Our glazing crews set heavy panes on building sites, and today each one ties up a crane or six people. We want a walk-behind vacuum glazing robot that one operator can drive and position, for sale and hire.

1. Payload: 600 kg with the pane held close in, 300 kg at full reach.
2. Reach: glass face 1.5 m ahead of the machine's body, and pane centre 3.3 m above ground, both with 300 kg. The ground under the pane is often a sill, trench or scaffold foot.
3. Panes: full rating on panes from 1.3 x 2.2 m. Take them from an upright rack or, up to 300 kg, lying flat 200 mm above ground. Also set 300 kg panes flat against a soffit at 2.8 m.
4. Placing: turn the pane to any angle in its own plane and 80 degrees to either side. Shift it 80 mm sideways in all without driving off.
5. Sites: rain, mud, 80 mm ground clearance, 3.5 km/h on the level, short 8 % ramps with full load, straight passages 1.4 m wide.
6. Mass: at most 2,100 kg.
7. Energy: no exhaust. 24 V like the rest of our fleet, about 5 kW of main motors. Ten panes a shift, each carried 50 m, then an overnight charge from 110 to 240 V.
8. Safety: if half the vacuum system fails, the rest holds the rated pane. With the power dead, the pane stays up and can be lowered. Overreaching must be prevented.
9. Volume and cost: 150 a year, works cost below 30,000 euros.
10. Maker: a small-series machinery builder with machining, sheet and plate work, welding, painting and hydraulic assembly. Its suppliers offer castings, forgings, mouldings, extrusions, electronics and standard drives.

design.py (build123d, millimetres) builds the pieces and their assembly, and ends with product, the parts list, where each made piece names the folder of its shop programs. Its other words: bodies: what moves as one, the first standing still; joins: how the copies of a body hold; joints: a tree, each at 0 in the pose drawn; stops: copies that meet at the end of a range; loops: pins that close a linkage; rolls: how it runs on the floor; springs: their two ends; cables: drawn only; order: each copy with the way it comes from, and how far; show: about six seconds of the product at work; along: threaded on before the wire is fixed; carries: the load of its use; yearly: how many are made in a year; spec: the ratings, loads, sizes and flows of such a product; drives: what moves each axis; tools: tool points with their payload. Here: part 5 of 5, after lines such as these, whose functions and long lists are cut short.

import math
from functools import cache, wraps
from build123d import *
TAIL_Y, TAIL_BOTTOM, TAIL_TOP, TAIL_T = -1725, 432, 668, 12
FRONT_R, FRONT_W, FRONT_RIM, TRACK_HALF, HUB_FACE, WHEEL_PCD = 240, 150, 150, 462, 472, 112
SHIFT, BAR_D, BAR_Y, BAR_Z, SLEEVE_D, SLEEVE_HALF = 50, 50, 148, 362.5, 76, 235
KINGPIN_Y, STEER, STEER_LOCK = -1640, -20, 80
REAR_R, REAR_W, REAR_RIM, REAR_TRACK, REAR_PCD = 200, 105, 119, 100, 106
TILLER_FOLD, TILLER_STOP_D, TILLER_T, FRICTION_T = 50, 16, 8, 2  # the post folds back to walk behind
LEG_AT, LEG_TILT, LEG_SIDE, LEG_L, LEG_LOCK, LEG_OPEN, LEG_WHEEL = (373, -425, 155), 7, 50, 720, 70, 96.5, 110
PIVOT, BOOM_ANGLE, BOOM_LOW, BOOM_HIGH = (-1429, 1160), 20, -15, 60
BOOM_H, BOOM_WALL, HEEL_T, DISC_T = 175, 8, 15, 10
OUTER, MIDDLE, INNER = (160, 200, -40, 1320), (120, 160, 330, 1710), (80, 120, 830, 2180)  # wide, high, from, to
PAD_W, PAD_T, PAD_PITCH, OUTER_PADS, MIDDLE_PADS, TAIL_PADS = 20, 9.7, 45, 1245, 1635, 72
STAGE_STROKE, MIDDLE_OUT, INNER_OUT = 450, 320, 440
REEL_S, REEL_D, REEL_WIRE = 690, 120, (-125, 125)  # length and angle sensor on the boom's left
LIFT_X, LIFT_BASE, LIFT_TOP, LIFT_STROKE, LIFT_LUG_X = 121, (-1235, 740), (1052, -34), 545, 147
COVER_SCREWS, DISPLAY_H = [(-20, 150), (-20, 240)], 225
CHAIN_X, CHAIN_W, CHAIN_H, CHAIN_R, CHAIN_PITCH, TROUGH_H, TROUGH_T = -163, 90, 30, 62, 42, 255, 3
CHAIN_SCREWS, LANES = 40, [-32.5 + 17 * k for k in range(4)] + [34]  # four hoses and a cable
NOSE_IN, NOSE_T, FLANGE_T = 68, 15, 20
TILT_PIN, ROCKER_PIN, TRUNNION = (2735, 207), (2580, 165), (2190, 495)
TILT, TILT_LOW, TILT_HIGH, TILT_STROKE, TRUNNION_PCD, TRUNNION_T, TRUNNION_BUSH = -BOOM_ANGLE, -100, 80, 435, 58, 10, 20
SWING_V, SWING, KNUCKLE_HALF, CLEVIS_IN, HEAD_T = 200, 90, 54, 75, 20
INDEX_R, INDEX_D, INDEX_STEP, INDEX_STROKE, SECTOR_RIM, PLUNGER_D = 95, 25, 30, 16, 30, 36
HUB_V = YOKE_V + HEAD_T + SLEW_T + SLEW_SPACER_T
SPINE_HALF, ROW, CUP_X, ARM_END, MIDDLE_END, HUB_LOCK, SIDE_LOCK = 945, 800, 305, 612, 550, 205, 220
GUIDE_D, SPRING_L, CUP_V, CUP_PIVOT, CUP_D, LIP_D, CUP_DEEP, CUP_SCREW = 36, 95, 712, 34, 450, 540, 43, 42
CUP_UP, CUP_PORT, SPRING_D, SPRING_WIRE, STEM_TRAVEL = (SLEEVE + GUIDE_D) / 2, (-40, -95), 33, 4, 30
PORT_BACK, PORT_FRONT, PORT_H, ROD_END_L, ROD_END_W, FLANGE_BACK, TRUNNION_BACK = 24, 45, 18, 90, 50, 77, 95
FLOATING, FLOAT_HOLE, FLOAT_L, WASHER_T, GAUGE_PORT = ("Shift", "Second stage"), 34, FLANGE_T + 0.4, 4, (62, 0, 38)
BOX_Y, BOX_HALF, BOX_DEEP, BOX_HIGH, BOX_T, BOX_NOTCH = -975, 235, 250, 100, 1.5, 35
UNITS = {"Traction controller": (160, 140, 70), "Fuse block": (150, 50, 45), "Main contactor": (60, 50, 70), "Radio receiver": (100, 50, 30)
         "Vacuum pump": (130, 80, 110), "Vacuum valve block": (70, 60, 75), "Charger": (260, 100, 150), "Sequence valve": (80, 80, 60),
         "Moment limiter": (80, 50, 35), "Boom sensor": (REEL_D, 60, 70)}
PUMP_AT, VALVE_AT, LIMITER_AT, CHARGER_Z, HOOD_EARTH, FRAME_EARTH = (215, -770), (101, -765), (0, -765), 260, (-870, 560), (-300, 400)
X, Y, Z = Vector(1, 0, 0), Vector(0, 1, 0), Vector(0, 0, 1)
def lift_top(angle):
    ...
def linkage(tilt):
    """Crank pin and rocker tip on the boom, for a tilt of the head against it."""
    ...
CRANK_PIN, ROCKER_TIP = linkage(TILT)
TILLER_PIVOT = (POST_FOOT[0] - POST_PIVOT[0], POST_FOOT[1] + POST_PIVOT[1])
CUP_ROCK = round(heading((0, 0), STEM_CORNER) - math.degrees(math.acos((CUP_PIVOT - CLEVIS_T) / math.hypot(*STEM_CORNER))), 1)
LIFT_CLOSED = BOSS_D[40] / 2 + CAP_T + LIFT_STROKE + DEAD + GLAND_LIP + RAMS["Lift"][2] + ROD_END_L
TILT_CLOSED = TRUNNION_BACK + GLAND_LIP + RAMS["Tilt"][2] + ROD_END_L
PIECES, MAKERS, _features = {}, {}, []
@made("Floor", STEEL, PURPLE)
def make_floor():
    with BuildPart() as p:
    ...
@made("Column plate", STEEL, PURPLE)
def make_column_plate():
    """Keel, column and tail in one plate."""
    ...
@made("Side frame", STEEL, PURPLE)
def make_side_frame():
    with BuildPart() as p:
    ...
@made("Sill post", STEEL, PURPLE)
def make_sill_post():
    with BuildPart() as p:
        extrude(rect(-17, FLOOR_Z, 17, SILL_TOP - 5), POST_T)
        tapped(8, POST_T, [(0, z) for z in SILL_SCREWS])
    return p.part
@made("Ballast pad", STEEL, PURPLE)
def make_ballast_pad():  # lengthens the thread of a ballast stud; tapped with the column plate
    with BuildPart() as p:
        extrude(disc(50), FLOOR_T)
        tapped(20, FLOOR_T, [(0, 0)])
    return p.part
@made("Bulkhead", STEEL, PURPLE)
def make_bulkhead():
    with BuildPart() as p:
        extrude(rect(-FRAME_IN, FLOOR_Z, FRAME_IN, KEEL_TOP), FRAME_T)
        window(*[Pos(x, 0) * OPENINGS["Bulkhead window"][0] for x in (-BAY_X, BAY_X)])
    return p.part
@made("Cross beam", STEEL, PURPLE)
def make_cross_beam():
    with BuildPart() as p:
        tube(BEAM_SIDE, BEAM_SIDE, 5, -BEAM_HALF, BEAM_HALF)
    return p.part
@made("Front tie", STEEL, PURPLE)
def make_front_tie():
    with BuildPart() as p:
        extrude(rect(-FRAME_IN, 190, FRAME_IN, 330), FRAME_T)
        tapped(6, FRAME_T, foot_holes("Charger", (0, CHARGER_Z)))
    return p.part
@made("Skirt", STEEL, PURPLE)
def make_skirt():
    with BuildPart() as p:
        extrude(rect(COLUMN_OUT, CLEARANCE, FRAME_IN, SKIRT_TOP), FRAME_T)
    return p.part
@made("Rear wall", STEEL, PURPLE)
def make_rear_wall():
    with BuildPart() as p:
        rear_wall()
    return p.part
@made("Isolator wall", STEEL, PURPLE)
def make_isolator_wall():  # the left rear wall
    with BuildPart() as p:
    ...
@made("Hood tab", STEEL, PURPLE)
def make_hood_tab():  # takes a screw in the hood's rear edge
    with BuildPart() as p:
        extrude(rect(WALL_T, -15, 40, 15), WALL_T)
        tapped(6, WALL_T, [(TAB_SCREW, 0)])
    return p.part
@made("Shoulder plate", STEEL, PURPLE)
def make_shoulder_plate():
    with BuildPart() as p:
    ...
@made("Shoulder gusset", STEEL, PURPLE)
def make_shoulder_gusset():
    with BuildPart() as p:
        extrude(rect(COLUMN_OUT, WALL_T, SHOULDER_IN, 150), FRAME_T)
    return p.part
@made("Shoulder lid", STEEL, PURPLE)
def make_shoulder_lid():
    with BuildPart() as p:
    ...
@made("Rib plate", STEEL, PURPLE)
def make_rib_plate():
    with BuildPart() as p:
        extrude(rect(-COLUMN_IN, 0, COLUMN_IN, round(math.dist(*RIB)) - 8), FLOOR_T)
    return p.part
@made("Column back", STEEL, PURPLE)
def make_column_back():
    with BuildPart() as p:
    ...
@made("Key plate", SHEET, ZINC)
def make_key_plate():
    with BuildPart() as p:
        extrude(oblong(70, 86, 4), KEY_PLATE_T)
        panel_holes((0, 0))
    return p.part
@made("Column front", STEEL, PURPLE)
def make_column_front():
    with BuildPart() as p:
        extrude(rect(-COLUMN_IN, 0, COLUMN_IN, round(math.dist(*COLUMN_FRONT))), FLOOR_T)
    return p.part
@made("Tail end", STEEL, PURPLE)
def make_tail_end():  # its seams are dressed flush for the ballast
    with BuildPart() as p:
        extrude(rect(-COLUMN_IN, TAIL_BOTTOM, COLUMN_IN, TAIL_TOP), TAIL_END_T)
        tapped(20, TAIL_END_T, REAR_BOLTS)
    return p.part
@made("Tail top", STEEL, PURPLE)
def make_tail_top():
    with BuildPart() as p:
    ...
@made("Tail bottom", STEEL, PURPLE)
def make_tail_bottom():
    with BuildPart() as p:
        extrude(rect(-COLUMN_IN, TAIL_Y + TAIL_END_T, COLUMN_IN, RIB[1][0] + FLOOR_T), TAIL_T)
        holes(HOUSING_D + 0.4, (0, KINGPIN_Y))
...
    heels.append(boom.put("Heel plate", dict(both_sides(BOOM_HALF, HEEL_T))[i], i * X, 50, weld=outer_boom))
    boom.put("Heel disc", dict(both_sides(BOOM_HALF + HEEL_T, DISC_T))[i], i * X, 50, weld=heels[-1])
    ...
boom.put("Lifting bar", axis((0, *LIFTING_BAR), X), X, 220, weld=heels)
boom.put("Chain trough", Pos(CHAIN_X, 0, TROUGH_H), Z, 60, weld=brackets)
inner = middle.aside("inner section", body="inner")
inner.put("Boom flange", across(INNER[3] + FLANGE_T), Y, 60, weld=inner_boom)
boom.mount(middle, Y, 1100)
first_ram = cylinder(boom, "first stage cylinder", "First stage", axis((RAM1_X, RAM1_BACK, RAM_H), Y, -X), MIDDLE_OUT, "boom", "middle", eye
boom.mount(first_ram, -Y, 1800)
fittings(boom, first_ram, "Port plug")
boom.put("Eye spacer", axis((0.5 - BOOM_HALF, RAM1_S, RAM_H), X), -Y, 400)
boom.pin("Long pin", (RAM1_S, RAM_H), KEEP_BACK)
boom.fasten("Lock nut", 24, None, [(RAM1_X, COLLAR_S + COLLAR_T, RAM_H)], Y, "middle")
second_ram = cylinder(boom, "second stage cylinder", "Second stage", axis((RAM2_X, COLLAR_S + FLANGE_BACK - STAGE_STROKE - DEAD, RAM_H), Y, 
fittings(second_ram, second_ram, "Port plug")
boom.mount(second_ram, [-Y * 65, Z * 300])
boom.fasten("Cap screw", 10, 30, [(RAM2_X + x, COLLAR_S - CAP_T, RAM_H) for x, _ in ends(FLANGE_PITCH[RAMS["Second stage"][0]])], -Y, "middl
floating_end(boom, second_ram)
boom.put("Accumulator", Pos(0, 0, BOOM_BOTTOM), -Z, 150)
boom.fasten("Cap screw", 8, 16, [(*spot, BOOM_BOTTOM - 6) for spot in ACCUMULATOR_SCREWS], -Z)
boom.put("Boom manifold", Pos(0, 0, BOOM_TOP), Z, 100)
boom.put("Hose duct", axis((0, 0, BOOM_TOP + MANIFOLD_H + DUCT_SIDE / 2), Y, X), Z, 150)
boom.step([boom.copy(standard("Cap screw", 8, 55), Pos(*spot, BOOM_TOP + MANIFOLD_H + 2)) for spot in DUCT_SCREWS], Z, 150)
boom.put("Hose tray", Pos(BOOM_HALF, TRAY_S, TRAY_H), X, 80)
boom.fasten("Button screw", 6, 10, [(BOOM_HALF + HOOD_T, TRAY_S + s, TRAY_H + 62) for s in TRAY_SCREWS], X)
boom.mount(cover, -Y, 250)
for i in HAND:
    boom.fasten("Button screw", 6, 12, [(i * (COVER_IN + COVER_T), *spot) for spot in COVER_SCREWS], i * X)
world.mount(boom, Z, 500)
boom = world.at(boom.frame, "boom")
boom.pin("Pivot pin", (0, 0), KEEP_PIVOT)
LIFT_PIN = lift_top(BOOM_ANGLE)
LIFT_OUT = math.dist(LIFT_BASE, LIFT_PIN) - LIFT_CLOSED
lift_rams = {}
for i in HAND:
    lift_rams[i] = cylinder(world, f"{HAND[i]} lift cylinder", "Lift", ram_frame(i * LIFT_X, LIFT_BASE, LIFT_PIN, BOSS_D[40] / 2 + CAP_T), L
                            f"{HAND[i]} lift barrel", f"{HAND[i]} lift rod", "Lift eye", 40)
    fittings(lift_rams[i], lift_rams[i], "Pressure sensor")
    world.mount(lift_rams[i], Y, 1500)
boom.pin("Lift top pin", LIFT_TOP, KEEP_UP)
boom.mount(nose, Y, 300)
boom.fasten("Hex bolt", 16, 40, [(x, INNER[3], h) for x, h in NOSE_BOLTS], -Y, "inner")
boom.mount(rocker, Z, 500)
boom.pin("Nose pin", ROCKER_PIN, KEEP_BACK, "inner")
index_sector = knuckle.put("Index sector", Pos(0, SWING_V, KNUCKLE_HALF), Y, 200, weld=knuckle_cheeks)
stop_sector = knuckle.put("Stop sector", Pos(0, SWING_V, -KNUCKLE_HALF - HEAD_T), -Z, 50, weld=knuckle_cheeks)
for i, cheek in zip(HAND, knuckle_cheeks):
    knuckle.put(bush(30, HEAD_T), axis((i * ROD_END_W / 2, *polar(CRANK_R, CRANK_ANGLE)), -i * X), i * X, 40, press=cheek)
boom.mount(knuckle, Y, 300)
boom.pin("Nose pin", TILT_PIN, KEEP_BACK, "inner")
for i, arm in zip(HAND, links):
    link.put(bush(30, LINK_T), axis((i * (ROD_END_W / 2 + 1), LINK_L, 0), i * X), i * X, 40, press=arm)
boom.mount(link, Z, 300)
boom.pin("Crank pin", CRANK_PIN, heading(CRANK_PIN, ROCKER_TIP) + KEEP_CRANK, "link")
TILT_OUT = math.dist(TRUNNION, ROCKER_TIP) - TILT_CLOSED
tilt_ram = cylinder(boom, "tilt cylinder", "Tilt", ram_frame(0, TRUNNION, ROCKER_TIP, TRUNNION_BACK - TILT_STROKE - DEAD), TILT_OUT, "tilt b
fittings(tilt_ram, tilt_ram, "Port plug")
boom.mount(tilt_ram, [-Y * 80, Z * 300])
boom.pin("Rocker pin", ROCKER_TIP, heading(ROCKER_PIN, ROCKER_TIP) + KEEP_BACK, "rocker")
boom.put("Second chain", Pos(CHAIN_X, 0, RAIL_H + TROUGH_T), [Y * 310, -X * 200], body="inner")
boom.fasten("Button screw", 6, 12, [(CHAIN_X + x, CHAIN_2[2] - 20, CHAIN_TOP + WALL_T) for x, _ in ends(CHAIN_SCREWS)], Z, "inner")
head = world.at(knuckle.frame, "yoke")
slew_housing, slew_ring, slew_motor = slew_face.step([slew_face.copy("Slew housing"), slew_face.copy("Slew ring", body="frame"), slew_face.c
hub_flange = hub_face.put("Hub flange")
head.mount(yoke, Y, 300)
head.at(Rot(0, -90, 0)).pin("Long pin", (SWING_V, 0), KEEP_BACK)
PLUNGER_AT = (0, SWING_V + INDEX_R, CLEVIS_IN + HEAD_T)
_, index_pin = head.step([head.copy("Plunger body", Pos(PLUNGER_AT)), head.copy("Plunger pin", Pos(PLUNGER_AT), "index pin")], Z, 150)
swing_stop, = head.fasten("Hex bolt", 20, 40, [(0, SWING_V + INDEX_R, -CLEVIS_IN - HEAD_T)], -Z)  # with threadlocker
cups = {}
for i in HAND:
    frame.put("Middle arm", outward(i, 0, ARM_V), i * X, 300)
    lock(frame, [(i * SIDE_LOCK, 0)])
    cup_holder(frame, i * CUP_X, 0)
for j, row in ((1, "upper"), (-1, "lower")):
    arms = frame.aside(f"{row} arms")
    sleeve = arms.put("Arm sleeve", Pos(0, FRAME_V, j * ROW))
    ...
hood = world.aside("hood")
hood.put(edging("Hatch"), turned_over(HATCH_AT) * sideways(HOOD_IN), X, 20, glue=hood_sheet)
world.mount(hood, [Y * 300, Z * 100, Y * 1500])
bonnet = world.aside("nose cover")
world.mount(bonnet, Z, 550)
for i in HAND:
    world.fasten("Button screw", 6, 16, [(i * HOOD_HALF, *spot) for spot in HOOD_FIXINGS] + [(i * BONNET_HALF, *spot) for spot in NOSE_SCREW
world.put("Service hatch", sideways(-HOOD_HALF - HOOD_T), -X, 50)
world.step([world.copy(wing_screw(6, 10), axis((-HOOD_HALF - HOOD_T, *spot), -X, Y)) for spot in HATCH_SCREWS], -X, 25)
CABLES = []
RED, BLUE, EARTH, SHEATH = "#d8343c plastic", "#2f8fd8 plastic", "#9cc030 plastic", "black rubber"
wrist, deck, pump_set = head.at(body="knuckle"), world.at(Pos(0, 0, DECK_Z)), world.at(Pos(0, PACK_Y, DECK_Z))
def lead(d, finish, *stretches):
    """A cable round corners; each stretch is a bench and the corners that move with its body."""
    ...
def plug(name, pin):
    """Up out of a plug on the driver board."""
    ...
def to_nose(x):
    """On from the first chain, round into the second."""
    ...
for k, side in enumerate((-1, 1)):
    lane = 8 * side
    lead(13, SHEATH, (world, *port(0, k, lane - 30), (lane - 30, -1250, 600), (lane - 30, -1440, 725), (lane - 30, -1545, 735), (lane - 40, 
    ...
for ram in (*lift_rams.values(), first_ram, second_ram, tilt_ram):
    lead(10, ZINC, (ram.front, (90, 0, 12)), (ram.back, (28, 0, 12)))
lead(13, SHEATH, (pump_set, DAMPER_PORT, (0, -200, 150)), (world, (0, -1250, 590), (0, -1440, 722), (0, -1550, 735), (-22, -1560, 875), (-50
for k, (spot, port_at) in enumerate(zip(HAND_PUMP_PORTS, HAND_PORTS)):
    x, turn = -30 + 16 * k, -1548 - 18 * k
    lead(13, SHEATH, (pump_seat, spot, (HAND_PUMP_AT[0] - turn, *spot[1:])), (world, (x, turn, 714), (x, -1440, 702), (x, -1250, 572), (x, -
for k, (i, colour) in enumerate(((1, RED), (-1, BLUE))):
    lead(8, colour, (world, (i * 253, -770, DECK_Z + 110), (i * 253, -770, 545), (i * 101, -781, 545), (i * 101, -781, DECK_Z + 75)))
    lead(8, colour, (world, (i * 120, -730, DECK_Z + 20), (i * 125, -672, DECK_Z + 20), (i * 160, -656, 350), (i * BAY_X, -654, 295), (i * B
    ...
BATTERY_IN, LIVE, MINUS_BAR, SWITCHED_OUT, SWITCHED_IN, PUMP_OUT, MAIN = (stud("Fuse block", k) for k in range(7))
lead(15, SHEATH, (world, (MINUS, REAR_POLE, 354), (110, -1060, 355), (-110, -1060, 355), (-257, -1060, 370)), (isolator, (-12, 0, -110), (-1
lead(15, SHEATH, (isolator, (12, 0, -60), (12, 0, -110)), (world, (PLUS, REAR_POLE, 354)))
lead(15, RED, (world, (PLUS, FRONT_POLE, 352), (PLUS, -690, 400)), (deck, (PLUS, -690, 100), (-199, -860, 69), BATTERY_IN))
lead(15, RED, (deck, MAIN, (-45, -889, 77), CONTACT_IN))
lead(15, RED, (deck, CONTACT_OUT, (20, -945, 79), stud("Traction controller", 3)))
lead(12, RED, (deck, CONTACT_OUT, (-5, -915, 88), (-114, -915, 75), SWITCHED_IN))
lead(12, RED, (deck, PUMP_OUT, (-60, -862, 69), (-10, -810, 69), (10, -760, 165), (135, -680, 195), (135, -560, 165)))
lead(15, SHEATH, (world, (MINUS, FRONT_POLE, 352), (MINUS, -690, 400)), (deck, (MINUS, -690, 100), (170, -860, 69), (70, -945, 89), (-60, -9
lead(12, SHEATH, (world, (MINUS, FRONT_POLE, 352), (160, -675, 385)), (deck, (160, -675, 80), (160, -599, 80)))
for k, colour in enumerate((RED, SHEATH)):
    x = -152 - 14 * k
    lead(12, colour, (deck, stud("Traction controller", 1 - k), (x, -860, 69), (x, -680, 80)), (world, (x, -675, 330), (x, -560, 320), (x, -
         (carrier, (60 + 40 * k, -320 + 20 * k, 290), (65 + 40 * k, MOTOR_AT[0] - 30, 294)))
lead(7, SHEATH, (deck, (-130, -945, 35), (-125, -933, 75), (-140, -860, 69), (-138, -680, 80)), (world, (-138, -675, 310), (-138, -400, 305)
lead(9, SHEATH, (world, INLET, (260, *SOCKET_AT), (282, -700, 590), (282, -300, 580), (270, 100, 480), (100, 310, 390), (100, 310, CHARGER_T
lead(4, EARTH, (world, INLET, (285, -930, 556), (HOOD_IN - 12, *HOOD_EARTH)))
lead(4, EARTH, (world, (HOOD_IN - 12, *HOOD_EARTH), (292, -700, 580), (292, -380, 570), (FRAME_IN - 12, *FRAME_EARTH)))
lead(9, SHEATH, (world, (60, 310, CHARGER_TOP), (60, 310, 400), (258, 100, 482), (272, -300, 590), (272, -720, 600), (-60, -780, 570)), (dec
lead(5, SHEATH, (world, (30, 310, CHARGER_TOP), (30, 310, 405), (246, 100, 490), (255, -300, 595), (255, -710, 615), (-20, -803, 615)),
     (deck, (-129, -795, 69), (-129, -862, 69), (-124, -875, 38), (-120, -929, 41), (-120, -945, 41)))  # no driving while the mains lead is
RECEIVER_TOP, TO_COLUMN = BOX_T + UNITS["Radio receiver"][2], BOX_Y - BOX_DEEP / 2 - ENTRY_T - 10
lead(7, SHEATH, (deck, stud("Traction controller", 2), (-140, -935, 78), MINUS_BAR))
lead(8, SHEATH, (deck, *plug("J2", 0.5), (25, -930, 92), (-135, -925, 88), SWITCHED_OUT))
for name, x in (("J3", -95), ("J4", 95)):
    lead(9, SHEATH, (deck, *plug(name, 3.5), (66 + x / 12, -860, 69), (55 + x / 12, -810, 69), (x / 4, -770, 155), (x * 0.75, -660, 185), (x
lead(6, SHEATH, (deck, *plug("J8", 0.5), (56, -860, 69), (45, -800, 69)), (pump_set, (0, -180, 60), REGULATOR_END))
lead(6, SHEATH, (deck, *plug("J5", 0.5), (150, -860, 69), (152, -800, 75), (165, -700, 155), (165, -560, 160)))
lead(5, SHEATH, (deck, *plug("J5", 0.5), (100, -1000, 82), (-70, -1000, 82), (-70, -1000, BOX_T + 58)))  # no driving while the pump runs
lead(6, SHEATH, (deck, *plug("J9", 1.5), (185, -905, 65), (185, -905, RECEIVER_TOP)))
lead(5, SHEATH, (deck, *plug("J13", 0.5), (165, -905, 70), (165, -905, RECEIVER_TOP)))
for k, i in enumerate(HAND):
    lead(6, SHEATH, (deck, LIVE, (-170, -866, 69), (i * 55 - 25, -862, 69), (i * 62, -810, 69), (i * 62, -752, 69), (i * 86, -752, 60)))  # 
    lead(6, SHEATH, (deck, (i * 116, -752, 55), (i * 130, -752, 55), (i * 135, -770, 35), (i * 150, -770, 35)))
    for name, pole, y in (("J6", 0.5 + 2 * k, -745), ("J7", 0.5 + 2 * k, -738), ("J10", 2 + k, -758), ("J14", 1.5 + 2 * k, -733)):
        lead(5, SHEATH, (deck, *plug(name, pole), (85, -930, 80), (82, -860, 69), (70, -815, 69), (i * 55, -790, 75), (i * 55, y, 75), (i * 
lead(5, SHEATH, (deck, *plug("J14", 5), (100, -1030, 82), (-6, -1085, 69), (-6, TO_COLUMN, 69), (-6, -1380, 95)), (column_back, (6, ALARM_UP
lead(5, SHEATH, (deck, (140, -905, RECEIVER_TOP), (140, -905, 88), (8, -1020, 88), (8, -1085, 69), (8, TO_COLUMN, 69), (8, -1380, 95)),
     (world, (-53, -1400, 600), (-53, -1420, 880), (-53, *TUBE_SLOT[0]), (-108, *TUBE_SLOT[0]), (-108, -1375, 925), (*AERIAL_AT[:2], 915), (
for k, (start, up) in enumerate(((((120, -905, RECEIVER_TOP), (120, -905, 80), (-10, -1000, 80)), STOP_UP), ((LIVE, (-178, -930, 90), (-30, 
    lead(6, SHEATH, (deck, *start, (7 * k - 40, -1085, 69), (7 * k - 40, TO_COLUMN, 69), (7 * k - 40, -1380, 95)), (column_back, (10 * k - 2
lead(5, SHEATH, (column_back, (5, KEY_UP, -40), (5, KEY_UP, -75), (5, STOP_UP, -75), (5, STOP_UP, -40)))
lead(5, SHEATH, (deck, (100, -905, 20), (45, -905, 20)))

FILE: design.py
lead(8, SHEATH, (deck, (-70, -1070, BOX_T + 58), (-60, -1085, 69), (-50, TO_COLUMN, 69)), (world, (-45, -1400, 490), (0, -1430, 765), (0, -1555, 765), (0, -1560, 880)),
     (steering, (0, 10, 1000), (0, -100, 1000), (0, -125, 885)), (post, (0, 130, -25), (0, 355, -25), (0, 450, -18)), (grip, (0, 27, -70), (0, 25, 0)))  # its loop pays out as the tiller folds
lead(7, SHEATH, (deck, *plug("J11", 1), (45, -1085, 69), (36, TO_COLUMN, 69)), (world, (30, -1400, 500), (-12, -1430, 760), (-12, -1560, 760), (-45, -1580, 900), (-35, -1640, 1060)), (boom, (0, -115, 10), (0, -140, DISPLAY_H), (0, -192, DISPLAY_H)))
# The moment limiter: its supply and contacts, its three pressure sensors, the boom sensor and the wire that this pays out
limiter = deck.at(Pos(*LIMITER_AT, UNITS["Moment limiter"][2]))
lead(6, SHEATH, (deck, *plug("J10", 4.5), (98, -930, 80), (94, -860, 69)), (limiter, (75, -45, 34), (16, -25, 34), (16, -25, 0)))
lead(5, SHEATH, (limiter, (16, 25, 0), (16, 25, 115)), (pump_set, tuple(Vector(SENSOR_PORT) - Y * 45)))
for i, ram in lift_rams.items():
    lead(5, SHEATH, (limiter, (5 * i, -10, 0), (5 * i, -10, 85)), (world, (5 * i, -1180, 550), (10 * i, -1160, 790)), (ram, (i * (LIFT_X - 10), 10, 170), (60 * i, 110, 340), (0, 175, 480)),
         (ram.front, (GAUGE_PORT[0], 0, 115), (GAUGE_PORT[0], 0, GAUGE_PORT[2] + 45)))
lead(6, SHEATH, (limiter, (-16, -10, 0), (-16, -10, 85)), (world, (20, -1130, 519), (20, -1400, 519), (-26, -1430, 765), (-26, -1560, 765), (-75, -1600, 900), (-122, -1595, 1110)),
     (boom, (-122, -30, 160), (-104, 100, 150), (-104, REEL_S - 54, 150)))
lead(1.5, "steel", (boom, (REEL_WIRE[0], REEL_S + REEL_D / 2, REEL_WIRE[1])), (inner, (REEL_WIRE[0], INNER[3] + FLANGE_T, REEL_WIRE[1])))
# The slewing motor's cable: two 2.5 mm2 cores from the fuse block and its minus bar, joined at the rear wall by the two signal pairs from J5
SLEW_SPLICE = (48, -1085, 69)
for k, start in enumerate((SWITCHED_OUT, MINUS_BAR)):
    lead(5, (RED, SHEATH)[k], (deck, start, (start[0], -935 - 6 * k, 92), (0, -960 - 6 * k, 92), SLEW_SPLICE))
lead(6, SHEATH, (deck, *plug("J5", 3.5), SLEW_SPLICE))
lead(9, SHEATH, (deck, SLEW_SPLICE, (48, TO_COLUMN, 69)), (world, (45, -1400, 520), (15, -1430, 765), (15, -1560, 765), (-60, -1600, 900), (-110, -1600, 1120)), (boom, (-108, -30, 200), (-100, -20, 300)), *to_nose(LANES[4]),
     (inner, (CHAIN_X + LANES[4], 2400, 494), (-135, 2640, 330)), (wrist, (-135, -10, 10), (-132, 0, -120), (-126, 45, -195), (-120, 160, -230), (-30, 185, -250)), (head, (-30, 245, -245), (-250, 290, -190), (-250, 362, -150)))

def copies(name):
    return [place * MAKERS[name]() for place in PLACES[name]]


if __name__ == "__main__":
    assembly = Compound(children=[
        *copies("Floor"),  # Floor
        *copies("Column plate"),  # Column plate
        *copies("Ballast pad"),  # Ballast pad
        *copies("Rib plate"),  # Rib plate
        *copies("Tail bottom"),  # Tail bottom
        *copies("Tail top"),  # Tail top
        *copies("Kingpin housing"),  # Kingpin housing
        *copies("Steering stop"),  # Steering stop
        *copies("Tail end"),  # Tail end
        *copies("Column back"),  # Column back
        *copies("Column front"),  # Column front
        *copies("Pivot boss"),  # Pivot boss
        *copies("Bulkhead"),  # Bulkhead
        *copies("Skirt"),  # Skirt
        *copies("Rear wall"),  # Rear wall
        *copies("Side frame"),  # Side frame
        *copies("Hood tab"),  # Hood tab
        *copies("Shoulder gusset"),  # Shoulder gusset
        *copies("Shoulder plate"),  # Shoulder plate
        *copies("Shoulder lid"),  # Shoulder lid
        *copies("Battery stop"),  # Battery stop
        *copies("Sill post"),  # Sill post
        *copies("Bar ring"),  # Bar ring
        *copies("Isolator wall"),  # Isolator wall
        *copies("Shift boss"),  # Shift boss
        *copies("Cross beam"),  # Cross beam
        *copies("Front tie"),  # Front tie
        *copies("Leg bracket"),  # Leg bracket
        *copies("Remote shelf"),  # Remote shelf
        *copies("Shelf cheek"),  # Shelf cheek
        *copies("Pump pad"),  # Pump pad
        *copies("Aerial bracket"),  # Aerial bracket
        *copies("Earth stud"),  # Earth stud
        *copies("Bush 40x40"),  # Bush 40x40
        *copies("Tube slot edging"),  # Tube slot edging
        *copies("Column window edging"),  # Column window edging
        *copies("Keel hole edging"),  # Keel hole edging
        *copies("Bulkhead window edging"),  # Bulkhead window edging
        *copies("Foam strip"),  # Foam strip
        *copies("Carrier plate"),  # Carrier plate
        *copies("Carrier sleeve"),  # Carrier sleeve
        *copies("Shift bracket"),  # Shift bracket
        *copies("Bush 50x50"),  # Bush 50x50
        *copies("Shift bar"),  # Shift bar
        *copies("Set screw M10x16"),  # Set screw M10x16
        *copies("Drive hub"),  # Drive hub
        *copies("Transaxle"),  # Transaxle
        *copies("Hex bolt M12x35"),  # Hex bolt M12x35
        *copies("Shift barrel"),  # Shift barrel
        *copies("Ram flange 50"),  # Ram flange 50
        *copies("Plain cap 50"),  # Plain cap 50
        *copies("Port boss"),  # Port boss
        *copies("Shift rod"),  # Shift rod
        *copies("Gland 50"),  # Gland 50
        *copies("O-ring 47x3"),  # O-ring 47x3
        *copies("Rod seal"),  # Rod seal
        *copies("Wiper"),  # Wiper
        *copies("O-ring 21x2"),  # O-ring 21x2
        *copies("Piston 50"),  # Piston 50
        *copies("Piston seal 50"),  # Piston seal 50
        *copies("Guide ring 50"),  # Guide ring 50
        *copies("Lock nut M24"),  # Lock nut M24
        *copies("Washer M24"),  # Washer M24
        *copies("Float sleeve"),  # Float sleeve
        *copies("Hose elbow"),  # Hose elbow
        *copies("Cap screw M10x30"),  # Cap screw M10x30
        *copies("Front tyre"),  # Front tyre
        *copies("Front rim"),  # Front rim
        *copies("Hex bolt M12x25"),  # Hex bolt M12x25
        *copies("Inner ring 32010"),  # Inner ring 32010
        *copies("Outer ring 32010"),  # Outer ring 32010
        *copies("Kingpin"),  # Kingpin
        *copies("Rear axle"),  # Rear axle
        *copies("Rear hub"),  # Rear hub
        *copies("Inner ring 32008"),  # Inner ring 32008
        *copies("Outer ring 32008"),  # Outer ring 32008
        *copies("Hub spacer"),  # Hub spacer
        *copies("Hub washer"),  # Hub washer
        *copies("Rear tyre"),  # Rear tyre
        *copies("Rear rim"),  # Rear rim
        *copies("Hex bolt M10x16"),  # Hex bolt M10x16
        *copies("Bearing nut"),  # Bearing nut
        *copies("Tiller hub"),  # Tiller hub
        *copies("Stop disc"),  # Stop disc
        *copies("Tiller web"),  # Tiller web
        *copies("Tiller cheek"),  # Tiller cheek
        *copies("Tiller stop"),  # Tiller stop
        *copies("Tiller post"),  # Tiller post
        *copies("Post boss"),  # Post boss
        *copies("Handle spacer"),  # Handle spacer
        *copies("Tiller handle"),  # Tiller handle
        *copies("Tiller head"),  # Tiller head
        *copies("Anti-crush button"),  # Anti-crush button
        *copies("Throttle wing"),  # Throttle wing
        *copies("Button screw M8x20"),  # Button screw M8x20
        *copies("Button screw M8x80"),  # Button screw M8x80
        *copies("Lock nut M8"),  # Lock nut M8
        *copies("Friction washer 40"),  # Friction washer 40
        *copies("Hex bolt M12x110"),  # Hex bolt M12x110
        *copies("Lock nut M12"),  # Lock nut M12
        *copies("Hex bolt M10x65"),  # Hex bolt M10x65
        *copies("Lock nut M10"),  # Lock nut M10
        *copies("Stud M20x275"),  # Stud M20x275
        *copies("Side ballast"),  # Side ballast
        *copies("Washer M20"),  # Washer M20
        *copies("Nut M20"),  # Nut M20
        *copies("Stud M20x220"),  # Stud M20x220
        *copies("Rear ballast"),  # Rear ballast
        *copies("Key plate"),  # Key plate
        *copies("Stop button"),  # Stop button
        *copies("Panel nut"),  # Panel nut
        *copies("Key switch"),  # Key switch
        *copies("Vacuum alarm"),  # Vacuum alarm
        *copies("Battery isolator"),  # Battery isolator
        *copies("Cap screw M5x10"),  # Cap screw M5x10
        *copies("Hand pump"),  # Hand pump
        *copies("Cap screw M8x16"),  # Cap screw M8x16
        *copies("Aerial"),  # Aerial
        *copies("Remote control"),  # Remote control
        *copies("Tank shell"),  # Tank shell
        *copies("Tank end"),  # Tank end
        *copies("Tank foot"),  # Tank foot
        *copies("Charger"),  # Charger
        *copies("Cap screw M6x12"),  # Cap screw M6x12
        *copies("Deck"),  # Deck
        *copies("Deck window edging"),  # Deck window edging
        *copies("Cap screw M6x20"),  # Cap screw M6x20
        *copies("Power pack"),  # Power pack
        *copies("Oil tank"),  # Oil tank
        *copies("Pressure sensor"),  # Pressure sensor
        *copies("Moment limiter"),  # Moment limiter
        *copies("Vacuum pump"),  # Vacuum pump
        *copies("Vacuum valve block"),  # Vacuum valve block
        *copies("Control tray"),  # Control tray
        *copies("Tray edging"),  # Tray edging
        *copies("Traction controller"),  # Traction controller
        *copies("Fuse block"),  # Fuse block
        *copies("Main contactor"),  # Main contactor
        *copies("Radio receiver"),  # Radio receiver
        *copies("Standoff"),  # Standoff
        *copies("Driver board"),  # Driver board
        *copies("Cap screw M3x8"),  # Cap screw M3x8
        *copies("Control lid"),  # Control lid
        *copies("Entry foam"),  # Entry foam
        *copies("Fuse lid"),  # Fuse lid
        *copies("Cap screw M6x8"),  # Cap screw M6x8
        *copies("Battery"),  # Battery
        *copies("Battery sill"),  # Battery sill
        *copies("Battery clamp"),  # Battery clamp
        *copies("Button screw M8x25"),  # Button screw M8x25
        *copies("Leg"),  # Leg
        *copies("Leg boss"),  # Leg boss
        *copies("Leg stub"),  # Leg stub
        *copies("Leg ear"),  # Leg ear
        *copies("Leg wheel"),  # Leg wheel
        *copies("Leg wheel cheek"),  # Leg wheel cheek
        *copies("Lock nut M16"),  # Lock nut M16
        *copies("Hex bolt M20x100"),  # Hex bolt M20x100
        *copies("Lock nut M20"),  # Lock nut M20
        *copies("Lock pin"),  # Lock pin
        *copies("Outer boom"),  # Outer boom
        *copies("Heel plate"),  # Heel plate
        *copies("Heel disc"),  # Heel disc
        *copies("Lift lug"),  # Lift lug
        *copies("Lift bridge"),  # Lift bridge
        *copies("Lift ear"),  # Lift ear
        *copies("Mouth cheek"),  # Mouth cheek
        *copies("Mouth strap"),  # Mouth strap
        *copies("Lifting bar"),  # Lifting bar
        *copies("Boom end"),  # Boom end
        *copies("Trough bracket"),  # Trough bracket
        *copies("Chain trough"),  # Chain trough
        *copies("Middle boom"),  # Middle boom
        *copies("Ram collar"),  # Ram collar
        *copies("Mouth collar"),  # Mouth collar
        *copies("Chain rail"),  # Chain rail
        *copies("Tail shim"),  # Tail shim
        *copies("Tail pad"),  # Tail pad
        *copies("Inner boom"),  # Inner boom
        *copies("Boom flange"),  # Boom flange
        *copies("Mouth shim"),  # Mouth shim
        *copies("Mouth pad"),  # Mouth pad
        *copies("Button screw M10x16"),  # Button screw M10x16
        *copies("First chain"),  # First chain
        *copies("Button screw M6x10"),  # Button screw M6x10
        *copies("Hex bolt M10x25"),  # Hex bolt M10x25
        *copies("Stage barrel"),  # Stage barrel
        *copies("Eye cap 63"),  # Eye cap 63
        *copies("Stage eye"),  # Stage eye
        *copies("Bush 30x30"),  # Bush 30x30
        *copies("First stage rod"),  # First stage rod
        *copies("Gland 63"),  # Gland 63
        *copies("O-ring 60x3"),  # O-ring 60x3
        *copies("Piston 63"),  # Piston 63
        *copies("Piston seal 63"),  # Piston seal 63
        *copies("Guide ring 63"),  # Guide ring 63
        *copies("Holding valve"),  # Holding valve
        *copies("Port plug"),  # Port plug
        *copies("Eye spacer"),  # Eye spacer
        *copies("Long pin"),  # Long pin
        *copies("Cap screw M8x10"),  # Cap screw M8x10
        *copies("Pin keeper 30"),  # Pin keeper 30
        *copies("Cap screw M8x20"),  # Cap screw M8x20
        *copies("Pin cap 30"),  # Pin cap 30
        *copies("Hex bolt M10x20"),  # Hex bolt M10x20
        *copies("Ram flange 63"),  # Ram flange 63
        *copies("Plain cap 63"),  # Plain cap 63
        *copies("Second stage rod"),  # Second stage rod
        *copies("Accumulator"),  # Accumulator
        *copies("Boom manifold"),  # Boom manifold
        *copies("Hose duct"),  # Hose duct
        *copies("Cap screw M8x55"),  # Cap screw M8x55
        *copies("Hose tray"),  # Hose tray
        *copies("Sequence valve"),  # Sequence valve
        *copies("Boom sensor"),  # Boom sensor
        *copies("Valve cover"),  # Valve cover
        *copies("Valve cover side"),  # Valve cover side
        *copies("Cover spacer 2"),  # Cover spacer 2
        *copies("Gauge plate"),  # Gauge plate
        *copies("Vacuum gauge"),  # Vacuum gauge
        *copies("Cap screw M3x6"),  # Cap screw M3x6
        *copies("Display"),  # Display
        *copies("Button screw M6x12"),  # Button screw M6x12
        *copies("Pivot pin"),  # Pivot pin
        *copies("Pin keeper 40"),  # Pin keeper 40
        *copies("Pin cap 40"),  # Pin cap 40
        *copies("Lift barrel"),  # Lift barrel
        *copies("Lift eye"),  # Lift eye
        *copies("Lift rod"),  # Lift rod
        *copies("Rod end 40"),  # Rod end 40
        *copies("Lift base pin"),  # Lift base pin
        *copies("Lift top pin"),  # Lift top pin
        *copies("Nose tie"),  # Nose tie
        *copies("Nose plate"),  # Nose plate
        *copies("Nose flange"),  # Nose flange
        *copies("Chain bracket"),  # Chain bracket
        *copies("Vacuum filter"),  # Vacuum filter
        *copies("Hex bolt M16x40"),  # Hex bolt M16x40
        *copies("Nose boss"),  # Nose boss
        *copies("Rocker arm"),  # Rocker arm
        *copies("Nose pin"),  # Nose pin
        *copies("Knuckle cheek"),  # Knuckle cheek
        *copies("Index sector"),  # Index sector
        *copies("Stop sector"),  # Stop sector
        *copies("Swing boss"),  # Swing boss
        *copies("Bush 30x20"),  # Bush 30x20
        *copies("Link tie"),  # Link tie
        *copies("Link"),  # Link
        *copies("Crank pin"),  # Crank pin
        *copies("Tilt barrel"),  # Tilt barrel
        *copies("Trunnion ring"),  # Trunnion ring
        *copies("Plain cap 80"),  # Plain cap 80
        *copies("Tilt rod"),  # Tilt rod
        *copies("Gland 80"),  # Gland 80
        *copies("O-ring 77x3"),  # O-ring 77x3
        *copies("Piston 80"),  # Piston 80
        *copies("Piston seal 80"),  # Piston seal 80
        *copies("Guide ring 80"),  # Guide ring 80
        *copies("Rod end 30"),  # Rod end 30
        *copies("Trunnion pin"),  # Trunnion pin
        *copies("Cap screw M8x25"),  # Cap screw M8x25
        *copies("Rocker pin"),  # Rocker pin
        *copies("Second chain"),  # Second chain
        *copies("Yoke plate"),  # Yoke plate
        *copies("Upper clevis plate"),  # Upper clevis plate
        *copies("Lower clevis plate"),  # Lower clevis plate
        *copies("Yoke rib"),  # Yoke rib
        *copies("Slew housing"),  # Slew housing
        *copies("Slew ring"),  # Slew ring
        *copies("Slew motor"),  # Slew motor
        *copies("Cap screw M12x40"),  # Cap screw M12x40
        *copies("Hub flange"),  # Hub flange
        *copies("Spine sleeve"),  # Spine sleeve
        *copies("Side sleeve"),  # Side sleeve
        *copies("Union body"),  # Union body
        *copies("Union rotor"),  # Union rotor
        *copies("Cap screw M6x16"),  # Cap screw M6x16
        *copies("Slew spacer"),  # Slew spacer
        *copies("Cap screw M12x60"),  # Cap screw M12x60
        *copies("Union stay"),  # Union stay
        *copies("Plunger body"),  # Plunger body
        *copies("Plunger pin"),  # Plunger pin
        *copies("Hex bolt M20x40"),  # Hex bolt M20x40
        *copies("Spine"),  # Spine
        *copies("Hex bolt M12x70"),  # Hex bolt M12x70
        *copies("Middle arm"),  # Middle arm
        *copies("Cup sleeve"),  # Cup sleeve
        *copies("Stem guide"),  # Stem guide
        *copies("Cup spring"),  # Cup spring
        *copies("Cup stem"),  # Cup stem
        *copies("Cup plate"),  # Cup plate
        *copies("Cup lip"),  # Cup lip
        *copies("Cup clevis"),  # Cup clevis
        *copies("Cup valve"),  # Cup valve
        *copies("Friction washer 30"),  # Friction washer 30
        *copies("Hex bolt M12x65"),  # Hex bolt M12x65
        *copies("Wing screw M8x20"),  # Wing screw M8x20
        *copies("Arm sleeve"),  # Arm sleeve
        *copies("Cross arm"),  # Cross arm
        *copies("Spine tie"),  # Spine tie
        *copies("Hood"),  # Hood
        *copies("Charging socket"),  # Charging socket
        *copies("Cap screw M5x16"),  # Cap screw M5x16
        *copies("Lock nut M5"),  # Lock nut M5
        *copies("Eave rail"),  # Eave rail
        *copies("Button screw M6x8"),  # Button screw M6x8
        *copies("Cover spacer 3"),  # Cover spacer 3
        *copies("Clinch nut M6"),  # Clinch nut M6
        *copies("Hatch edging"),  # Hatch edging
        *copies("Nose crown"),  # Nose crown
        *copies("Nose facet right"),  # Nose facet right
        *copies("Nose side right"),  # Nose side right
        *copies("Nose facet left"),  # Nose facet left
        *copies("Nose side left"),  # Nose side left
        *copies("Nose front"),  # Nose front
        *copies("Seam strap"),  # Seam strap
        *copies("Cover spacer 4"),  # Cover spacer 4
        *copies("Button screw M6x16"),  # Button screw M6x16
        *copies("Service hatch"),  # Service hatch
        *copies("Wing screw M6x10"),  # Wing screw M6x10
    ])


def hinge(name, on, moves, at, way, span=None, **more):
    return {"name": name, "type": "hinge", "on": on, "moves": moves, "at": list(at), "axis": list(way), **({"range": list(span)} if span else {}), **more}


def slide(name, on, moves, at, way, span=None, **more):
    return {**hinge(name, on, moves, at, way, span, **more), "type": "slide"}


def ram_stops(joint, ram, closed_at, open_at):
    return [{"joint": joint, "at": closed_at, "between": [ram.rod, ram.cap]}, {"joint": joint, "at": open_at, "between": [ram.piston, ram.gland]}]


def rods(lift, tilt):
    """Where the cylinders stand for an angle of the boom, and of the head against the level."""
    return {"right lift rod": round(math.dist(LIFT_BASE, lift_top(lift)) - LIFT_CLOSED - LIFT_OUT, 2), "tilt rod": round(math.dist(TRUNNION, linkage(tilt - lift)[1]) - TILT_CLOSED - TILT_OUT, 2)}


FIRST_RANGE, SECOND_RANGE, TILT_ROD_RANGE = (-MIDDLE_OUT, STAGE_STROKE - MIDDLE_OUT), (-INNER_OUT, STAGE_STROKE - INNER_OUT), (-TILT_OUT, TILT_STROKE - TILT_OUT)
STEER_RANGE, ALONG_BOOM = (-STEER_LOCK - STEER, STEER_LOCK - STEER), boom.way(Y)
TOOL_POINT = head.point(0, CUP_V + CUP_DEEP, CUP_UP)

product = {
    "name": "Six-cup glazing robot, 600 kg",
    "yearly": 150,
    "pieces": PIECES,
    "bodies": BODIES,
    "joins": JOINS,
    "joints": [
        slide("side shift", "axle", "chassis", (0, BAR_Y, BAR_Z), X, (-SHIFT, SHIFT)),
        *[hinge(f"{hand} wheel", "axle", f"{hand} wheel", (i * TRACK_HALF, 0, FRONT_R), X) for i, hand in HAND.items()],
        hinge("steering", "chassis", "steering", (0, KINGPIN_Y, TAIL_TOP), Z, STEER_RANGE, holds_by="hand"),
        hinge("tiller", "steering", "tiller", steering.point(0, *TILLER_PIVOT), steering.way(X), (0, TILLER_FOLD), holds_by=[tiller_washers[0], tiller_post]),
        *[hinge(f"{hand} rear wheel", "steering", f"{hand} rear wheel", steering.point(i * REAR_TRACK, 0, REAR_R), steering.way(X)) for i, hand in HAND.items()],
        *[slide(f"{hand} lock pin", "chassis", f"{hand} lock pin", legs[i].point(0, -LEG_LOCK, 0), legs[i].way(Z), (0, 90), loose=True) for i, hand in HAND.items()],
        *[hinge(f"{hand} leg", "chassis", f"{hand} leg", legs[i].point(0, 0, 0), legs[i].way(i * Z), (0, LEG_OPEN), after={f"{hand} lock pin": 90}, holds_by=[lock_pins[i], leg_tubes[i]]) for i, hand in HAND.items()],
        *[hinge(f"{hand} leg wheel", f"{hand} leg", f"{hand} leg wheel", legs[i].point(0, -LEG_L - 26, 0), Y) for i, hand in HAND.items()],
        hinge("lift", "chassis", "boom", (0, *PIVOT), X, (BOOM_LOW - BOOM_ANGLE, BOOM_HIGH - BOOM_ANGLE)),
        *[hinge(f"{hand} lift barrel", "chassis", f"{hand} lift barrel", (i * LIFT_X, *LIFT_BASE), X) for i, hand in HAND.items()],
        *[slide(f"{hand} lift rod", f"{hand} lift barrel", f"{hand} lift rod", (i * LIFT_X, *LIFT_PIN), lift_rams[i].way(Z), (-LIFT_OUT, LIFT_STROKE - LIFT_OUT)) for i, hand in HAND.items()],
        slide("first stage", "boom", "middle", boom.point(0, OUTER_PADS, BOOM_H), ALONG_BOOM, FIRST_RANGE),
        slide("second stage", "middle", "inner", boom.point(0, MIDDLE_PADS, BOOM_H), ALONG_BOOM, SECOND_RANGE),
        hinge("tilt", "inner", "knuckle", boom.point(0, *TILT_PIN), X, (TILT_LOW - TILT, TILT_HIGH - TILT)),
        hinge("rocker", "inner", "rocker", boom.point(0, *ROCKER_PIN), X),
        hinge("link", "knuckle", "link", boom.point(0, *CRANK_PIN), X),
        hinge("tilt barrel", "inner", "tilt barrel", boom.point(0, *TRUNNION), X),
        slide("tilt rod", "tilt barrel", "tilt rod", boom.point(0, *ROCKER_TIP), tilt_ram.way(Z), TILT_ROD_RANGE),
        hinge("swing", "knuckle", "yoke", head.point(0, SWING_V, 0), Z, (-SWING, SWING), after={"index pin": INDEX_STROKE}, holds_by=[index_pin, index_sector]),
        slide("index pin", "yoke", "index pin", head.point(*PLUNGER_AT), Z, (0, INDEX_STROKE), holds_by="hand"),  # its own spring puts it back
        hinge("rotation", "yoke", "frame", head.point(0, HUB_V, 0), Y, (-180, 180)),
        *[slide(cup.slider, "frame", cup.slider, cup.seats[0], Y, (-STEM_TRAVEL, 0)) for cup in cups.values()],
        *[hinge(cup.body, cup.slider, cup.body, cup.point(0, 0, -CUP_PIVOT), X, (-CUP_ROCK, CUP_ROCK), holds_by=[cup.washer, cup.stem]) for cup in cups.values()],
    ],
    "springs": [{"copy": cup.spring, "from": ["frame", cup.seats[0]], "to": [cup.slider, cup.seats[1]]} for cup in cups.values()],
    "loops": [
        *[{"between": [f"{hand} lift rod", "boom"], "at": [i * LIFT_X, *LIFT_PIN], "axis": list(X)} for i, hand in HAND.items()],
        *[{"between": [body, "rocker"], "at": boom.point(0, *ROCKER_TIP), "axis": list(X)} for body in ("link", "tilt rod")],
    ],
    "stops": [
        *ram_stops("side shift", shift_ram, -SHIFT, SHIFT), *ram_stops("first stage", first_ram, *FIRST_RANGE), *ram_stops("second stage", second_ram, *SECOND_RANGE),
        *ram_stops("tilt rod", tilt_ram, *TILT_ROD_RANGE),
        *[{"joint": cup.slider, "at": at, "between": [copy, cup.guide]} for cup in cups.values() for at, copy in ((-STEM_TRAVEL, cup.stem), (0, cup.nut))],
        *[{"joint": cup.body, "at": at, "between": [cup.clevis, cup.stem]} for cup in cups.values() for at in (-CUP_ROCK, CUP_ROCK)],
        *[{"joint": "steering", "at": at, "between": [stop_disc, steering_stop]} for at in STEER_RANGE],
        *[{"joint": "tiller", "at": at, "between": [tiller_post, tiller_stop]} for at in (0, TILLER_FOLD)],
        *[{"joint": "swing", "at": at, "between": [swing_stop, stop_sector]} for at in (-SWING, SWING)],
        *[{"joint": f"{hand} leg", "at": at, "between": pair} for i, hand in HAND.items() for at, pair in ((0, [leg_wheels[i], sills[i]]), (LEG_OPEN, [leg_tubes[i], beam]))],
    ],
    # Cylinders are rated at 12 MPa and peak at the relief setting of 16 MPa: the lift on its full bore, the others on their weaker rod side. The pump gives 9 l/min;
    # the flow regulator passes 0.3 l/min and more of it as the remote's lever is pushed, up to the speed given here: side shift 1.8, the others 9 l/min.
    # Rotation: 250 W through a gear motor (0.8) and the worm (0.4) is 750 N m at 1 rpm.
    # One motor turns both wheels through the differential; its peak is the controller's 250 A.
    # Holding valves lock lift, tilt and telescope, a shut spool the side shift, and its worm the rotation: all are called brakes
    "drives": [
        *[{"joint": f"{hand} wheel", "by": [transaxle, hubs[i]], "rated": 275, "peak": 450, "speed": 265, "brake": True, "with": f"{HAND[-i]} wheel"} for i, hand in HAND.items()],
        {"joint": "side shift", "by": [shift_ram.barrel, shift_ram.rod], "rated": 12000, "peak": 16000, "speed": 15, "brake": True},
        *[{"joint": f"{hand} lift rod", "by": [lift_rams[i].barrel, lift_rams[i].rod], "rated": 37400, "peak": 49900, "speed": 24, "brake": True} for i, hand in HAND.items()],
        {"joint": "first stage", "by": [first_ram.barrel, first_ram.rod], "rated": 25900, "peak": 34500, "speed": 48, "brake": True},
        {"joint": "second stage", "by": [second_ram.barrel, second_ram.rod], "rated": 25900, "peak": 34500, "speed": 48, "brake": True},
        {"joint": "tilt rod", "by": [tilt_ram.barrel, tilt_ram.rod], "rated": 48800, "peak": 65000, "speed": 30, "brake": True},
        {"joint": "rotation", "by": [slew_housing, slew_ring], "rated": 750, "peak": 1500, "speed": 6, "brake": True},
    ],
    "rolls": {"along": list(Y), "wheels": [[f"{hand} {wheel}", tyres[i]] for wheel, tyres in (("wheel", front_tyres), ("rear wheel", rear_tyres)) for i, hand in HAND.items()]},
    "tools": [{"on": hub_flange, "at": TOOL_POINT, "payload_kg": 600}],
    "carries": [{"on": [cup.plate for cup in cups.values()], "newtons": 2950}],
    # Rails: battery 24 V (two 12 V 150 Ah, with the isolator in the link between them) -> fuse block. Thin cables carry their own return to its minus bar.
    #   Switched: 300 A fuse -> 400 A contactor, on 70 mm2 -> traction controller (150 A, 250 A peak); and back to the fuse block for the pump motor (110 A, 150 A at relief; 160 A fuse,
    #   35 mm2), the slewing motor (13 A, 25 A peak; 25 A fuse, 2.5 mm2) and board J2 (coils, 4 A; 12 A fuse). The pump's start signal inhibits traction, so the most is 280 A.
    #   Live, each on its own fuse: two vacuum pumps (2.5 A; 5 A), alarm (1 A), key switch (5 A), charger (25 A; 30 A). Keyed: board J1 -> 5 V 0.5 A, receiver J9, moment limiter J10, display J11.
    #   Mains: inlet -> charger, which has its fuse; hood and frame have an earth stud each. While it has mains, its interlock contact holds the traction controller's inhibit input, as the pump's start signal does.
    # Key switch, stop button and the radio receiver's stop relay: in series with the contactor's coil. They cut every drive and the release coils; the vacuum stays on.
    # Traction motor: controller, two 35 mm2 cables; its brake and speed sensor: controller, 7 mm cable; throttle and anti-crush button: controller, 8 mm cable up the tiller.
    # Pump motor: its start contactor, switched by J5; eight valve coils: J3 and J4; flow regulator: J8, by PWM; slewing motor: its own driver, told its way by J5.
    # Vacuum pumps: each by the switch in its own valve block, without the board. Latching valves: suction coils J6; release coils J7, fed through the receiver's two-button relay on J13.
    # Alarm: a closed loop through both warning switches and J14. Each circuit's latching relay is set with its suction coil and reset with its release coil; while reset it bridges that switch.
    #   So low vacuum or a broken wire sounds it only under a pane, on its own cell if the supply is dead; empty, parked or on charge it is silent. Two gauges need no power.
    # Second contacts of the warning switches, bridged by the same relays: J10; they stop lifting and reaching out until a gripped pane has its vacuum.
    # Moment limiter: it works out load and tipping moment from both lift cylinders' pressures, their rod sides' pressure and the boom's length and angle. Its two contacts on J10 open at 105 % of
    #   the rating (600 kg with the boom in, 300 kg with it out), or when a sensor fails. The first stops lifting, reaching out and tilting; the second stops lowering too, unless the boom is right in. Drawing in stays free.
    # Radio: the receiver's coaxial lead runs up the column to the aerial outside it.
    "cables": CABLES,
    "order": world.steps,
    "show": [
        {"move": {**rods(BOOM_ANGLE, -25), "rotation": 90, "steering": -STEER, "tiller": TILLER_FOLD}, "seconds": 1},
        {"move": rods(-11, -90), "seconds": 1.2},
        {"move": {**rods(BOOM_ANGLE, 0), "first stage": -MIDDLE_OUT, "second stage": -INNER_OUT}, "seconds": 1.4},
        {"move": {"roll": 600, "rotation": 0, "index pin": INDEX_STROKE}, "seconds": 1.2},
        {"move": {"swing": SWING}, "seconds": 0.7},
        {"move": {"swing": 0}, "seconds": 0.6},
        {"move": {**rods(45, 0), "index pin": 0, "first stage": FIRST_RANGE[1], "second stage": SECOND_RANGE[1], "side shift": SHIFT}, "seconds": 1.4},
    ],
    "spec": {
        "grams": 1920000, "volts": 24, "watts": 5000,
        "flows": [*[{"of": "hydraulic oil", "bar": 160, "in": ram.back.point(26, 0, 12), "out": ram.point(0, 22, PORT_BACK), "bore": 5} for ram in (lift_rams[1], first_ram, tilt_ram)],
                  {"of": "air", "bar": -0.7, "in": cups[CUP_X, 0].point(*CUP_PORT, 12), "out": cups[CUP_X, 0].point(*CUP_PORT, -36), "bore": 5}],
    },
}
